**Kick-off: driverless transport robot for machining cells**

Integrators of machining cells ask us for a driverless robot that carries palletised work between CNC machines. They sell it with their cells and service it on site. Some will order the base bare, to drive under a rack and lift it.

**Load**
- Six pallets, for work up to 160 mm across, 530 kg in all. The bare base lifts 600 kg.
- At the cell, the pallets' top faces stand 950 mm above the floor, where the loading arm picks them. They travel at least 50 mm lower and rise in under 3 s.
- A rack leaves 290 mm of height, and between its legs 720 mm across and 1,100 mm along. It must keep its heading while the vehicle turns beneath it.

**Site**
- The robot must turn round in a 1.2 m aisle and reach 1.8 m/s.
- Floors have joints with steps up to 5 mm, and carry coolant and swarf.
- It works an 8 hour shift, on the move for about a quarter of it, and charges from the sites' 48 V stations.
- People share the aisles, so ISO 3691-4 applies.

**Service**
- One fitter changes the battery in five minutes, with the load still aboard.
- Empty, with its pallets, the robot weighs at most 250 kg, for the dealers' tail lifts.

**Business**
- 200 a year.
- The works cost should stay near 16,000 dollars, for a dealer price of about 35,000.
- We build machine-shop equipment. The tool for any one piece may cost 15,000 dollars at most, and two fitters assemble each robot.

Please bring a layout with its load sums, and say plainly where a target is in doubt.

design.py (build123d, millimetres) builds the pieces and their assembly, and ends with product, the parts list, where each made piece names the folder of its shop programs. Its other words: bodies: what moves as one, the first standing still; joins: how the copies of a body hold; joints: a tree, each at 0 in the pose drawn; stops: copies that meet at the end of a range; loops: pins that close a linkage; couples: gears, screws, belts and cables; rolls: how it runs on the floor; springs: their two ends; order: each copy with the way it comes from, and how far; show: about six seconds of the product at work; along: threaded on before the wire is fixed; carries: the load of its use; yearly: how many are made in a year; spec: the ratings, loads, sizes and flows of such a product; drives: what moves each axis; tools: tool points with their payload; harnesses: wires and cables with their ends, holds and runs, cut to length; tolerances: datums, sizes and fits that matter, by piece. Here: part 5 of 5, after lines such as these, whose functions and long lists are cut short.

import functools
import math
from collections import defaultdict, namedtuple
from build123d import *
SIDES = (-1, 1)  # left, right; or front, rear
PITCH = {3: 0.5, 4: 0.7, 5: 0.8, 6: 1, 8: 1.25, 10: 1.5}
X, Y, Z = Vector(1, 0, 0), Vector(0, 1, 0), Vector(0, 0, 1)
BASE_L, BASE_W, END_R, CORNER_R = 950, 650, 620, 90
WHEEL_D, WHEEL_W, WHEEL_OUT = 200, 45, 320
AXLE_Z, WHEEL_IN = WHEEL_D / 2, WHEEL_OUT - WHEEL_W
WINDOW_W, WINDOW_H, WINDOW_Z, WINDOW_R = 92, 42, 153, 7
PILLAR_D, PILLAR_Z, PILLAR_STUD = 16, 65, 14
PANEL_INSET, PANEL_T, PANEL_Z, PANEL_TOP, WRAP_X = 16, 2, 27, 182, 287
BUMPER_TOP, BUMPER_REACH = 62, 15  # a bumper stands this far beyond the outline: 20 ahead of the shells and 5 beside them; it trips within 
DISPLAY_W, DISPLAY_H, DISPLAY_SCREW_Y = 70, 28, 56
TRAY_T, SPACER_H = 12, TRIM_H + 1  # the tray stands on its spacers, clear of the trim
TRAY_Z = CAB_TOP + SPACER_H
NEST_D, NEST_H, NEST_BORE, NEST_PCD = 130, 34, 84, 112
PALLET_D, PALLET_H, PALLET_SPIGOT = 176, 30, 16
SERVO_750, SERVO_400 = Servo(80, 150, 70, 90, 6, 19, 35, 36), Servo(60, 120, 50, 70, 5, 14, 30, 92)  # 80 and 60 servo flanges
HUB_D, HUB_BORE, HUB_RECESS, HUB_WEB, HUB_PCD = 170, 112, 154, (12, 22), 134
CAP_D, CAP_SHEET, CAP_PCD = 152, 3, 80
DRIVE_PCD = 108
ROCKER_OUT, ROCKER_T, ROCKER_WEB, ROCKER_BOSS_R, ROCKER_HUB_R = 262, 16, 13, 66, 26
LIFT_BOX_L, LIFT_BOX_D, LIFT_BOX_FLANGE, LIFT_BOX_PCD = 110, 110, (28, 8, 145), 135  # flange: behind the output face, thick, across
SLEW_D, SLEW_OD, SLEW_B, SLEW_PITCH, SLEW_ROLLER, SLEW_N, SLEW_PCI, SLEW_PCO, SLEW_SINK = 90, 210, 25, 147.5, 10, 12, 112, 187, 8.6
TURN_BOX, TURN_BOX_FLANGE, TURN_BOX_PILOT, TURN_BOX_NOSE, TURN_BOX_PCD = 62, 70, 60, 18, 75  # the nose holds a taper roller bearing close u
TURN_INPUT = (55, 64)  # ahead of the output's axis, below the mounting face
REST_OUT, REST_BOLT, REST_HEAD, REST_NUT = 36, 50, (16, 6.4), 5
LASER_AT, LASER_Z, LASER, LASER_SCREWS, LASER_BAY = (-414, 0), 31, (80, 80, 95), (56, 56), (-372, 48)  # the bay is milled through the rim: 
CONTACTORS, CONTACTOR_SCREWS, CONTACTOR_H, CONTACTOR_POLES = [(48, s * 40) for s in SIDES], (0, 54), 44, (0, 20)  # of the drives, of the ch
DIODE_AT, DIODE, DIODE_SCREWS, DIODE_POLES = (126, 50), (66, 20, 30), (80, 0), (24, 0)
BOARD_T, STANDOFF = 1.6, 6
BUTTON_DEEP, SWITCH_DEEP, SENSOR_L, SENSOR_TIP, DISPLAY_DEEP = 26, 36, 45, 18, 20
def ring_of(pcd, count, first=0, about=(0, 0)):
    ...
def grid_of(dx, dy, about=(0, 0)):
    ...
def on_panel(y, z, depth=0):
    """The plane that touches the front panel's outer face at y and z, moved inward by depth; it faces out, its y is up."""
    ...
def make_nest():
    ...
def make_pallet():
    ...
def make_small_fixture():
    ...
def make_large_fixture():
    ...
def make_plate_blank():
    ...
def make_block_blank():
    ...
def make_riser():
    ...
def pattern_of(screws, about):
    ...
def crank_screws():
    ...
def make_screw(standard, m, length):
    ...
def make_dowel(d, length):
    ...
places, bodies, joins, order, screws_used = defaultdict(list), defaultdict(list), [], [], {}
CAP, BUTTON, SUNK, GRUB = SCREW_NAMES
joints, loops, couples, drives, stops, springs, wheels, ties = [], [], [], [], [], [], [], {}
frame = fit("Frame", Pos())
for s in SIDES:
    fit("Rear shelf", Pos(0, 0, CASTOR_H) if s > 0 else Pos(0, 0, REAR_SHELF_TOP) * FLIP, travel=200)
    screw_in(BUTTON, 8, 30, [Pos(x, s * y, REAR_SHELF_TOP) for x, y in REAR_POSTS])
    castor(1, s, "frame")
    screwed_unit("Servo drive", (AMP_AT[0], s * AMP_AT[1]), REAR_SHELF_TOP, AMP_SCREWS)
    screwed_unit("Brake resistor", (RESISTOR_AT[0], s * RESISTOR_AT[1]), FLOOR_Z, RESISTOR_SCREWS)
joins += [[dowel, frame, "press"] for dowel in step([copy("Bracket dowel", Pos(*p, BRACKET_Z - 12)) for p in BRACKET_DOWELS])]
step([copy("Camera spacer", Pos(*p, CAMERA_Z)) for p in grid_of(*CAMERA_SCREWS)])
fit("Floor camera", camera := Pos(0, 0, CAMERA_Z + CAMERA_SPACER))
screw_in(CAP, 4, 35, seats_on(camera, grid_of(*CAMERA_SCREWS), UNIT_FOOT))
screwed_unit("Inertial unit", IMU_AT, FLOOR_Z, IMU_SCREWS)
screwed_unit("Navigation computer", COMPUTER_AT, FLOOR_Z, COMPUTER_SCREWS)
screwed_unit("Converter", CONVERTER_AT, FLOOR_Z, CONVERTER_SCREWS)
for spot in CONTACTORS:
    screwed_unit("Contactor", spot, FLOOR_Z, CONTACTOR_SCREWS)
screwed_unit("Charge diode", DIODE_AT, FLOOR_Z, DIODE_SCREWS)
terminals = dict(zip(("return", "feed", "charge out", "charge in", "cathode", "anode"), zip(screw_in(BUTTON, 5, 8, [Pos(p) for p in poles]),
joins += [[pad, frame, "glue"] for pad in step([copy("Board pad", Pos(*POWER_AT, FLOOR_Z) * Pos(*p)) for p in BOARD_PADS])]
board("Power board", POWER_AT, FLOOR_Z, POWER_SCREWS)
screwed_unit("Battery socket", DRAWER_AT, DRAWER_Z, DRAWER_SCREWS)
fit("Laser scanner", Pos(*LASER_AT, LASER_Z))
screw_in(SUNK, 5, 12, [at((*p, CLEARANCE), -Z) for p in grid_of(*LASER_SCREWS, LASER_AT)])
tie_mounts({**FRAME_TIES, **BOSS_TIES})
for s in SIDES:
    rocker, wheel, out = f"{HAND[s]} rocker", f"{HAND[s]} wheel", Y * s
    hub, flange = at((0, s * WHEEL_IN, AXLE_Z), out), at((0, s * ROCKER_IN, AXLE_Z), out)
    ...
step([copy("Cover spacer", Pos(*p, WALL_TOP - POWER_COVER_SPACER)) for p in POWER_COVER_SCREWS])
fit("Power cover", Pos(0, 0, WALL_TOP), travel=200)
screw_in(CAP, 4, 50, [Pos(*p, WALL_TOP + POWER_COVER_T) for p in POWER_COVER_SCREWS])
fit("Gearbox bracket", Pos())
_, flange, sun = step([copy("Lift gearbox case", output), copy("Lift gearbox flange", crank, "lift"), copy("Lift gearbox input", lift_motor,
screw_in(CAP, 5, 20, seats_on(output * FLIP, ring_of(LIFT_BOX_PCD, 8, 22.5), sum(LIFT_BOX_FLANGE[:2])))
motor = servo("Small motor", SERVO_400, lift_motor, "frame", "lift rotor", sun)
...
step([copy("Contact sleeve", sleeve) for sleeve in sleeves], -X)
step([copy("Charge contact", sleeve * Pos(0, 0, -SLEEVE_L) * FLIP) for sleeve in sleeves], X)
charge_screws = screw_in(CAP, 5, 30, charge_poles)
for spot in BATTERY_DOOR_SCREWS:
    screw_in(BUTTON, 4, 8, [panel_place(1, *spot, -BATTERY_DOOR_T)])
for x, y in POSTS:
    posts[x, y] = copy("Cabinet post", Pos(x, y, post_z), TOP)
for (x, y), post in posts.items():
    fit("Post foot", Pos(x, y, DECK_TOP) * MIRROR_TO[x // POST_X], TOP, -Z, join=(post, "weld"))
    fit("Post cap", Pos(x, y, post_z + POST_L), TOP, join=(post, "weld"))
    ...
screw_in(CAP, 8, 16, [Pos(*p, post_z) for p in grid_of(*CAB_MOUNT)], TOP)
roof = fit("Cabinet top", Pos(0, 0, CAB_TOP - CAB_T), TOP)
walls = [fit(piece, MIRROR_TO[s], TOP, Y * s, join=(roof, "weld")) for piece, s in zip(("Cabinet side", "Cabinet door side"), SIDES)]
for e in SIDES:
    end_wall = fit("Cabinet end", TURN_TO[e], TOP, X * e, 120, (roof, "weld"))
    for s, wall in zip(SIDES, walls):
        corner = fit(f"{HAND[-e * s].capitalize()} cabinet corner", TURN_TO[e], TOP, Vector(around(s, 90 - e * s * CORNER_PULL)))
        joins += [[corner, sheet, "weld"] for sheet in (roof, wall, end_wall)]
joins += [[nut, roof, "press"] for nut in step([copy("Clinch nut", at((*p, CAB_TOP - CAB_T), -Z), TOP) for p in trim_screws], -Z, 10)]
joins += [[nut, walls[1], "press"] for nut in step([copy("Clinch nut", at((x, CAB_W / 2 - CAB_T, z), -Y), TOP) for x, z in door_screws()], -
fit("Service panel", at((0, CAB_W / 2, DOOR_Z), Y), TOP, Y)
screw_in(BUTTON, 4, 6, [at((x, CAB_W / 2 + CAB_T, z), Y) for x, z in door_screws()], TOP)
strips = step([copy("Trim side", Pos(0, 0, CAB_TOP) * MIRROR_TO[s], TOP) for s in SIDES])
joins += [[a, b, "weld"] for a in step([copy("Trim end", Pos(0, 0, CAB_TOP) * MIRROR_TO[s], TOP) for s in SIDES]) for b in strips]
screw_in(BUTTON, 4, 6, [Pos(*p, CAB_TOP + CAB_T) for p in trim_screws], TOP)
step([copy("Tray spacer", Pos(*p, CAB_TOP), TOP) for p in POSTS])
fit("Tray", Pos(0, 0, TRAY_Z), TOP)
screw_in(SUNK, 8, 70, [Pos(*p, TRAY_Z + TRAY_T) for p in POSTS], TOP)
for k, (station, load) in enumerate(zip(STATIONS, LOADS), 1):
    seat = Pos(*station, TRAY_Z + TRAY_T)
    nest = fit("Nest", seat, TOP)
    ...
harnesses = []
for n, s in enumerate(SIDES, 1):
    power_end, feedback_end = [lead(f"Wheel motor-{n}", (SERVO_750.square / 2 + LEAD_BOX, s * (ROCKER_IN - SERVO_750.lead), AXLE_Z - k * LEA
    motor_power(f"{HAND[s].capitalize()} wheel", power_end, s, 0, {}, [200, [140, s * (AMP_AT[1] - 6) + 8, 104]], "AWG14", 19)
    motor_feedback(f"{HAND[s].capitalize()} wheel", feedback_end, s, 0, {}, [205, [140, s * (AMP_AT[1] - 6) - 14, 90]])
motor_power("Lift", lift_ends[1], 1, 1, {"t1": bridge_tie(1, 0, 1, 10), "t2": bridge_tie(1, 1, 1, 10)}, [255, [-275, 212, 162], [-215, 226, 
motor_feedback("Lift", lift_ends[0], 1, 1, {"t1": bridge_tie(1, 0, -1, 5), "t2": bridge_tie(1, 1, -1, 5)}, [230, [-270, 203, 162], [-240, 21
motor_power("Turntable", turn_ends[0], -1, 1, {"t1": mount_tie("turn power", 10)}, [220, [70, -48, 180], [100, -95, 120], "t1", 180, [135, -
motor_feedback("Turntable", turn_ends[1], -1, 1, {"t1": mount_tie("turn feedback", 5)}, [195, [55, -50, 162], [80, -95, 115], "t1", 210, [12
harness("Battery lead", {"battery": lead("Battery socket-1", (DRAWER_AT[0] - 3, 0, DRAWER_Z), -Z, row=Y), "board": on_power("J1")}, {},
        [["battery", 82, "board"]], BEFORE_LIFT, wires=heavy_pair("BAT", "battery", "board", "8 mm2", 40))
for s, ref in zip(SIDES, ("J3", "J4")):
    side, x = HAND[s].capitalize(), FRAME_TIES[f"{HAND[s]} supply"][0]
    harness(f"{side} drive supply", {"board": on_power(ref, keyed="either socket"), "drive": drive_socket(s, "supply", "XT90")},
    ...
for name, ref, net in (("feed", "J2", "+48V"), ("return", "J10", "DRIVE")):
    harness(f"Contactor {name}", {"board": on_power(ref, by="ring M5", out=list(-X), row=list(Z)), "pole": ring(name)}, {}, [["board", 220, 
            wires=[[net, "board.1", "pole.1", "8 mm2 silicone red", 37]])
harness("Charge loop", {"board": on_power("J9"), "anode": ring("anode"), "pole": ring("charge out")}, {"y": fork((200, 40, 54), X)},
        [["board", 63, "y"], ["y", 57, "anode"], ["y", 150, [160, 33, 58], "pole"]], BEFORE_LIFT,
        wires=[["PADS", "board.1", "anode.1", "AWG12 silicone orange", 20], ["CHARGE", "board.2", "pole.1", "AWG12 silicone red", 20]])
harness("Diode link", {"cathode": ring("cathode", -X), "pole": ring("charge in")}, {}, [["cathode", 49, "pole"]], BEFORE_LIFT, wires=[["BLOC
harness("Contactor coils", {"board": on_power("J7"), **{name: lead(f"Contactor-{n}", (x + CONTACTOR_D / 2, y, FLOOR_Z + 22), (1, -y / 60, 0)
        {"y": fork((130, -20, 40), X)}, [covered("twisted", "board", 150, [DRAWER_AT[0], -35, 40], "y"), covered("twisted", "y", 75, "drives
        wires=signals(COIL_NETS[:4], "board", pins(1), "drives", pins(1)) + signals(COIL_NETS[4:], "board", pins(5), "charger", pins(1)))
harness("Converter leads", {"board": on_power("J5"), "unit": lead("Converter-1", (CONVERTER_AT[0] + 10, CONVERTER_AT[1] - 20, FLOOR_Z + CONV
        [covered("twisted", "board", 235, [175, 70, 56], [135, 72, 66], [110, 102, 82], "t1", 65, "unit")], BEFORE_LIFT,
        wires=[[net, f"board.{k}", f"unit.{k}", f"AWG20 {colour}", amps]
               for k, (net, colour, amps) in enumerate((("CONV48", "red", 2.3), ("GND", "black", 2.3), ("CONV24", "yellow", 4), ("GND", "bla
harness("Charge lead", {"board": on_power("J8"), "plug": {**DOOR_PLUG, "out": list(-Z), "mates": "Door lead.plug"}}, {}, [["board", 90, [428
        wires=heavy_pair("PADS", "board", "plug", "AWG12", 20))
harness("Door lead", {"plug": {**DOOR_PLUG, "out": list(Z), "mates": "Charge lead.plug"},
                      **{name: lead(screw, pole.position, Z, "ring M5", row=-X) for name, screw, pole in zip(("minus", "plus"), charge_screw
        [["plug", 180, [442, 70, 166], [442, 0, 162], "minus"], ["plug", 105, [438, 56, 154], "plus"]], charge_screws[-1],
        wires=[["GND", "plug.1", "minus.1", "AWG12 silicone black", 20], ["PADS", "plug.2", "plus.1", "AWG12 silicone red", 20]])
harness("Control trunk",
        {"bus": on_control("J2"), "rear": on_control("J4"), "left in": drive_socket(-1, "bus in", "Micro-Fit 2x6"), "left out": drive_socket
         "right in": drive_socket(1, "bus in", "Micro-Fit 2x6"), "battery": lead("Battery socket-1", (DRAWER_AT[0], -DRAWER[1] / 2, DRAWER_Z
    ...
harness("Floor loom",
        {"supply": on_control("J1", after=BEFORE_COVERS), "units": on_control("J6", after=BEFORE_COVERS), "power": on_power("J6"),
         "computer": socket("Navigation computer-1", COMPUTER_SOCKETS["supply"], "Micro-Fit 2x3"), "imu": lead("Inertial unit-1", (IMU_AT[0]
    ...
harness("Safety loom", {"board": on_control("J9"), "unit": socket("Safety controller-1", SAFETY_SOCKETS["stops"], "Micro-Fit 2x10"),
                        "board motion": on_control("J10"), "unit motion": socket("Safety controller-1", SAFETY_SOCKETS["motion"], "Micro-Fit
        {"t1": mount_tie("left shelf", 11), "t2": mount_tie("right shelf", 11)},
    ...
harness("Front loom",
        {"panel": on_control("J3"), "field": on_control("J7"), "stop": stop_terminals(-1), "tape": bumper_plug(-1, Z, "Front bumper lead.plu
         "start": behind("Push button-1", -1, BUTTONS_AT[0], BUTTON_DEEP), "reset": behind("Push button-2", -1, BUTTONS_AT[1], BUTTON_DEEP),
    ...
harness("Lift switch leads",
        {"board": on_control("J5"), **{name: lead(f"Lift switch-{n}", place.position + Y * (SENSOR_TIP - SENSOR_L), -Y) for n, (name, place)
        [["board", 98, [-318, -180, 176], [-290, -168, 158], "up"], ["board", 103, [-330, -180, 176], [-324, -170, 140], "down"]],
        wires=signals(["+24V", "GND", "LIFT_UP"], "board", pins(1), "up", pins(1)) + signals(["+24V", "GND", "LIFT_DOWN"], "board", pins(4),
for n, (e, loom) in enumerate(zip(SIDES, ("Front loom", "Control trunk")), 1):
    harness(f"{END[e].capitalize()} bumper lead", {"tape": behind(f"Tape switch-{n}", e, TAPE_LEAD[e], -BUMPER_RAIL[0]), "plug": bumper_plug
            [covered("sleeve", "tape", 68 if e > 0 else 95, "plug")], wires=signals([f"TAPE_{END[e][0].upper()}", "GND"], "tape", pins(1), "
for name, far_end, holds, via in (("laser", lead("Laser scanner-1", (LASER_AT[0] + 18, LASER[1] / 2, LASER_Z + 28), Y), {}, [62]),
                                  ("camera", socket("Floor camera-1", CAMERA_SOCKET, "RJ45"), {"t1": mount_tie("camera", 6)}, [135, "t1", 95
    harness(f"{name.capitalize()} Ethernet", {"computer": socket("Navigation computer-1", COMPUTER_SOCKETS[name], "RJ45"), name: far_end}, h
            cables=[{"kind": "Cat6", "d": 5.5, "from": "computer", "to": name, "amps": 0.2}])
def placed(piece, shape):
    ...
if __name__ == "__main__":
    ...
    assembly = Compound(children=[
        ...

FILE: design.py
        *placed("Countersunk screw M8x70", make_screw(SUNK, 8, 70)),  # Countersunk screw M8x70
        *placed("Nest", make_nest()),  # Nest
        *placed("Cap screw M6x35", make_screw(CAP, 6, 35)),  # Cap screw M6x35
        *placed("Nest dowel", make_dowel(8, 20)),  # Nest dowel
        *placed("Pallet", make_pallet()),  # Pallet
        *placed("Large fixture", make_large_fixture()),  # Large fixture
        *placed("Plate blank", make_plate_blank()),  # Plate blank
        *placed("Small fixture", make_small_fixture()),  # Small fixture
        *placed("Countersunk screw M8x60", make_screw(SUNK, 8, 60)),  # Countersunk screw M8x60
        *placed("Riser", make_riser()),  # Riser
        *placed("Block blank", make_block_blank()),  # Block blank
        *placed("Countersunk screw M8x120", make_screw(SUNK, 8, 120)),  # Countersunk screw M8x120
    ])


def made(material, finish, *names, **more):
    return {name: {"folder": name.lower().replace(" ", "_"), "material": material, "finish": finish, **more} for name in names}


def thread(m, start, way, length, male=False, pitch=None):
    return {"male": male, "d": m, "pitch": pitch or PITCH[m], "from": list(start), "to": list(Vector(start) + way * length)}


def bought(label, material, parts, **more):
    """The pieces of one unit: name: (finish, grams, threads)."""
    return {name: {"bought": label, "material": material, "finish": finish, "grams": grams, **more, **({"threads": threads[0]} if threads else {})}
            for name, (finish, grams, *threads) in parts.items()}


ORANGE, WHITE, RED, DARK, BLACK = "#f47a20 paint", "#f4f4f2 paint", "#e0451c paint", "#38393c paint", "black paint"
motor_screws = ring_of(SERVO_400.pcd, 4, 45)
product = {
    "name": "Factory material transport robot",
    "yearly": 200,
    "pieces": {
        # the foundry heat-treats the frame to T6 (ASTM B26) before it is milled; the iron castings are used as cast
        **made("aluminium A356", BLACK, "Frame", threads=[thread(8, (*p, PILLAR_Z), -Z, 20) for p in pillars]),
        **made("ductile iron", BLACK, "Left rocker", "Right rocker", "Gearbox bracket"),
        **made("alloy steel 42CrMo4", "ground steel", "Rocker shaft", "Anchor pin", "Tower pin", "Rear pin", "Post pin", "Knee pin", "Rod pin"),
        **made("alloy steel 42CrMo4", "blackened steel", "Ring gear", "Pinion"),
        **made("steel C45", "blackened steel", "Wheel hub", "Crank"),
        **made("structural steel S355", "zinc steel", "Upper link", "Rear arm", "Coupler", "Stay link", "Connecting rod", "Yoke arm", "Yoke barrel", "Stay lug"),
        **made("aluminium 6061-T6", "aluminium", "Rocker stop"),
        **made("structural steel S355", BLACK, "Deck"),
        **made("mild steel S235", DARK, "Cabinet post", "Long rail", "Cross rail", "Post foot", "Post cap"),
        **made("steel DC01", BLACK, "Front panel", "Panel stay", "Rear panel", "Battery door", "Gear guard"),
        **made("steel DC01", WHITE, "Cabinet end", "Cabinet side", "Cabinet door side", "Left cabinet corner", "Right cabinet corner", "Cabinet top", "Service panel"),
        **made("steel DC01", RED, "Trim end", "Trim side"),
        **made("steel DC01", "zinc steel", "Battery strap", "Sensor bracket", "Cable bridge"),
        **made("aluminium 5052-H32", DARK, "Fender", "Hub cap"),
        **made("aluminium 6061-T6", "aluminium", "Rear shelf", "Front shelf", "Tray spacer", "Tray", "Crank housing"),
        **made("aluminium 6061-T6", "aluminium", "Pillar", threads=[thread(8, (0, 0, -3), -Z, PILLAR_STUD - 3, True)]),
        **made("aluminium 6061-T6", "black anodised", "Lift frame", "Nest"),
        **made("aluminium 6061-T6", "aluminium", "Pallet", "Riser"),
        **made("aluminium 6061-T6", "aluminium", "Plate blank", "Block blank"),
        **made("aluminium 6061-T6", "black anodised", "Small fixture", "Large fixture"),
        **made("ABS", ORANGE, "Front shell", "Rear shell"),
        **made("ABS", DARK, "Front lid", "Rear lid"),
        **made("rubber NBR", "black rubber", "Bumper"),  # EPDM would swell in neat oil
        **made("aluminium 6063-T6", "aluminium", "Bumper rail"),
        **made("rubber NBR", "black rubber", "Tyre"),  # 90 Shore A, proof against cutting oil; vulcanised onto the grooved, blasted and primed rim
        **made("PC V0", "clear", "Power cover"),
        **made("acetal (POM)", "black plastic", "Charge block"),
        **made("copper", "nickel", "Charge contact", "Contact sleeve"),

        **made("FR4", "green", "Power board", "Control board"),
        **made("free-cutting steel 11SMnPb30", "zinc steel", "Spring seat"),
        **made("spring steel", "zinc steel", "Rocker spring"),
        **{name: {"bought": label} for name, label in screws_used.items()},
        "Clinch nut": {"bought": "CLINCH M4"},
        "Rest bolt": {"bought": f"ISO4017 M10x{REST_BOLT}"},
        "Rest nut": {"bought": "ISO4035 M10"},
        "Nest dowel": {"bought": "ISO2338 8x20"},
        "Lug dowel": {"bought": "ISO2338 8x40"},
        "Bracket dowel": {"bought": "ISO2338 10x24"},
        **bought("flanged composite bush 20 x 23 x 21.5, flange 30", "mild steel strip with sintered bronze and PTFE lining", {"Arm bush": ("tin-plated steel", 20)}),
        **bought("flanged composite bush 20 x 23 x 16.5, flange 30", "mild steel strip with sintered bronze and PTFE lining", {"Link bush": ("tin-plated steel", 16)}),
        **bought("flanged composite bush 25 x 28 x 21.5, flange 35", "mild steel strip with sintered bronze and PTFE lining", {"Rocker bush": ("tin-plated steel", 24)}),
        **bought("shaft circlip DIN 471 20 x 1.2, groove 19 x 1.3", "spring steel", {"Pin circlip": ("blackened spring steel", 1.3)}, flexible=True),
        **bought("shaft circlip DIN 471 25 x 1.2, groove 23.9 x 1.3", "spring steel", {"Shaft circlip": ("blackened spring steel", 1.9)}, flexible=True),
        **bought("rubber stop buffer 20 x 20, stud M6 x 10", "rubber", {"Rocker buffer": ("black rubber", 14, [thread(6, (0, 0, 0), -Z, 10, True)])}),
        **bought("domed rubber buffer 20 x 20, female M5", "rubber", {"Door buffer": ("black rubber", 10, [thread(5, (0, 0, 0), Z, 8)])}),
        **bought("hexagon standoff M3 x 6, stud 6", "brass", {"Standoff": ("brass", 1.2, [thread(3, (0, 0, 0), -Z, 6, True), thread(3, (0, 0, STANDOFF), -Z, 5)])}),
        **bought("self-adhesive board support 12 x 6", "PA6", {"Board pad": ("white plastic", 0.7)}),
        **bought("spacer sleeve 5.3 x 10 x 15", "PA6", {"Lid spacer": ("black plastic", 1)}),
        **bought("aluminium round spacer M4 x 25, plain, outside 8", "aluminium", {"Camera spacer": ("aluminium", 2.4)}),
        **bought("aluminium round spacer M4 x 40, plain, outside 8", "aluminium", {"Cover spacer": ("aluminium", 4)}),
        **bought("screw-on cable tie mount M4", "PA6", {"Tie mount": ("white plastic", 1)}),
        **bought("self-adhesive cable tie mount 16 x 19", "ABS", {"Tie pad": ("white plastic", 1)}),
        **bought("panel nut M22 x 1.5", "PA6", {"Switch nut": ("grey plastic", 2, [thread(22, (0, 0, 0), -Z, 5, pitch=1.5)])}),
        **bought("panel nut M16 x 1", "brass", {"Button nut": ("nickel", 3, [thread(16, (0, 0, 0), -Z, 3, pitch=1)])}),
        **bought("panel nut M12 x 1", "brass", {"Sensor nut": ("nickel", 4, [thread(12, (0, 0, 0), -Z, 4, pitch=1)])}),
        **bought("servo motor 48 V 750 W 2.39 Nm 3000 rpm, 80 flange, with brake and safety encoder", "aluminium",
                 {"Wheel motor": (BLACK, 2400), "Wheel motor rotor": ("steel", 750)}),
        **bought("servo motor 48 V 400 W 1.27 Nm 3000 rpm, 60 flange, with brake and absolute encoder", "aluminium",
                 {"Small motor": (BLACK, 1200), "Small motor rotor": ("steel", 380)}),
        **bought("planetary wheel hub gearbox 15:1, sealed, 5 kN radial", "steel", {
            "Wheel gearbox case": ("blackened steel", 1500, [thread(8, (*p, ROCKER_OUT - WHEEL_IN), Z, 12) for p in ring_of(DRIVE_PCD, 4)]),
            "Wheel gearbox drum": ("blackened steel", 1900, [thread(6, (*p, HUB_WEB[0]), -Z, 12) for p in ring_of(HUB_PCD, 8)]
                                   + [thread(4, (*p, WHEEL_W - CAP_SHEET - 2), -Z, 8) for p in ring_of(CAP_PCD, 4, 45)]),
            "Wheel gearbox input": ("steel", 120)}),
        **bought("planetary gearbox 110, 250:1, 300 Nm, flange output", "steel", {
            "Lift gearbox case": ("blackened steel", 4200, [thread(5, (*p, -LIFT_BOX_L), Z, 10) for p in motor_screws]),
            "Lift gearbox flange": ("steel", 1400, [thread(6, (*p, 0), -Z, 14) for p in crank_screws()]),
            "Lift gearbox input": ("steel", 90)}),
        **bought("right-angle planetary gearbox 70, 30:1, 40 Nm, taper roller output, 3.2 kN radial", "steel", {
            "Turn gearbox case": ("blackened steel", 2300, [thread(5, (*p, 0), -Z, 13) for p in ring_of(TURN_BOX_PCD, 4, 45)]
                                  + [thread(5, (-TURN_INPUT[0], y, z - TURN_INPUT[1]), X, 10) for y, z in motor_screws]),
            "Turn gearbox shaft": ("steel", 200), "Turn gearbox input": ("steel", 70)}),
        **bought("bolted crossed roller bearing 90 x 210 x 25, static 76.8 kN", "bearing steel", {
            "Turntable bearing outer ring": ("ground steel", 3041),
            "Turntable bearing inner ring": ("ground steel", 1859, [thread(8, (*p, 0), Z, SLEW_B) for p in ring_of(SLEW_PCI, SLEW_N)])}),
        **bought("sealed thin section bearing 61818, 90 x 115 x 13, radial, static 22 kN", "bearing steel",
                 {"Crank bearing outer ring": ("ground steel", 130), "Crank bearing inner ring": ("ground steel", 150)}),
        **bought("twin-wheel AGV swivel castor 75, polyurethane, plate 80 x 80, 300 kg", "steel",
                 {"Castor plate": ("zinc steel", 390), "Castor fork": ("zinc steel", 420), "Castor wheels": ("dark grey plastic", 420)}),
        **bought("slide-in LiFePO4 battery 48 V 30 Ah, 60 A and 120 A peak, with BMS, protection and thermistor", "steel", {"Battery": ("#2f4f7f paint", 15000)}),
        **bought("floating drawer connector 60 V, 2 poles 75 A and 6 signal pins, with leads", "PBT", {"Battery socket": ("black plastic", 70)}),
        **bought("rectifier diode module 200 V 60 A, insulated base, M5 terminals", "PBT",  # the frame takes its 18 W
                 {"Charge diode": ("black plastic", 95, [thread(5, (*p, DIODE[2]), -Z, 9) for p in pattern_of(DIODE_POLES, (0, 0))])}),
        **bought("dual-axis servo drive 48 V, 25 A and 60 A peak an axis, CANopen, STO, brake outputs with a supply of their own, encoder output, brake chopper", "aluminium", {"Servo drive": ("black anodised", 650)}),
        **bought("aluminium-housed brake resistor 2 ohm, 2 kJ a pulse, with leads", "aluminium", {"Brake resistor": ("aluminium", 120)}),
        **bought("safety controller PL e, 24 V 3 W, inputs for stop buttons, OSSD, 8k2 edges and two encoders, 8 safe outputs and a two-pole one of 3 A, CAN", "PC", {"Safety controller": ("yellow plastic", 240)}),
        **bought("navigation computer 24 V 20 W with radio and PoE", "aluminium", {"Navigation computer": ("aluminium", 400)}),
        **bought("floor code camera, PoE 4 W, with ring light", "aluminium", {"Floor camera": (BLACK, 160)}),
        **bought("inertial unit 24 V 0.5 W, CAN", "aluminium", {"Inertial unit": (RED, 35)}),
        **bought("DC/DC converter 48 V to 24 V 120 W, potted", "aluminium", {"Converter": ("aluminium", 190)}),
        **bought("sealed DC contactor 100 A with mirror contact, coil 24 V 4 W", "PBT",
                 {"Contactor": ("black plastic", 190, [thread(5, (*p, CONTACTOR_H), -Z, 9) for p in pattern_of(CONTACTOR_POLES, (0, 0))])}),
        **bought("safety laser scanner PL d, 80 x 80 x 95, 5 m, 24 V 6 W, with two OSSD outputs, field inputs and Ethernet", "PC",
                 {"Laser scanner": ("black plastic", 800, [thread(5, (*p, 0), Z, 8) for p in grid_of(*LASER_SCREWS)])}),
        **bought("seven-segment display with sounder, 24 V 2 W, serial", "PC", {"Display": ("black plastic", 70, [
            thread(4, p.origin, -p.z_dir, 8) for p in (on_panel(s * DISPLAY_SCREW_Y, WINDOW_Z, PANEL_T) for s in SIDES)])}),
        **bought("flat emergency stop button 22 mm, twist release, 2 NC", "PA6", {
            "Stop button body": ("#f2a516 plastic", 12, [thread(22, (0, 0, -0.5), -Z, 12.5, True, 1.5)]),
            "Stop button head": ("red plastic", 12), "Stop button contacts": ("grey plastic", 28)}),
        **bought("push button 16 mm, 1 NO, 24 V 1 A, with leads", "stainless steel", {"Push button": ("#4a5a6e paint", 16, [thread(16, (0, 0, -0.5), -Z, 13.5, True, 1)])}),
        **bought("selector switch 22 mm, 1 NO, 60 V 1 A, with leads", "PA6", {"Main switch": ("black plastic", 30, [thread(22, (0, 0, -0.5), -Z, 12.5, True, 1.5)])}),
        **bought("key switch 22 mm, spring return, 2 NO, 60 V 1 A, with leads", "PA6", {"Brake release switch": ("blue plastic", 30, [thread(22, (0, 0, -0.5), -Z, 12.5, True, 1.5)])}),
        **bought("inductive proximity switch M12, 4 mm, PNP, 24 V", "brass", {"Lift switch": ("nickel", 25, [thread(12, (0, 0, SENSOR_TIP), -Z, SENSOR_L, True, 1)])}),
        **bought("safety tape switch 12 x 4, 24 V, 8k2 end resistor", "rubber", {"Tape switch": ("yellow rubber", 45)}),
    },
    "bodies": dict(bodies),
    "joins": joins,
    "joints": joints,
    "loops": loops,
    "couples": couples,
    "stops": stops,
    "springs": springs,
    "drives": drives,
    "rolls": {"along": [-1, 0, 0], "wheels": wheels},
    "tools": [{"on": "Tray-1", "at": [0, 0, TRAY_Z + TRAY_T + NEST_H + PALLET_H], "payload_kg": 530}],  # 600 kg on the deck, less the cabinet; it stands on the pallets
    "carries": [{"on": ["Tray-1"], "newtons": 5200}],
    # Both dowels of each pair carry shear, so both holes are round: the pieces are screwed together, reamed as one and marked as a set.
    "tolerances": {"together": [["Frame", "Gearbox bracket"], ["Lift frame", "Stay lug"]]},
    "harnesses": harnesses,
    "order": order,
    "show": [{"move": {"lift": 145}, "seconds": 2.2}, {"move": {"roll": 600}, "seconds": 1.5}, {"move": {"lift": 0}, "seconds": 2.2}, {"move": {"turntable": 180}, "seconds": 1.6}],
    "spec": {"size": [BASE_L + 2 * BUMPER_REACH, BASE_W, None], "volts": 48, "run_hours": 8,
             "grams": 202000},  # 132 kg for the base, and an estimate of 70 kg for the cabinet with its tray and pallets
}
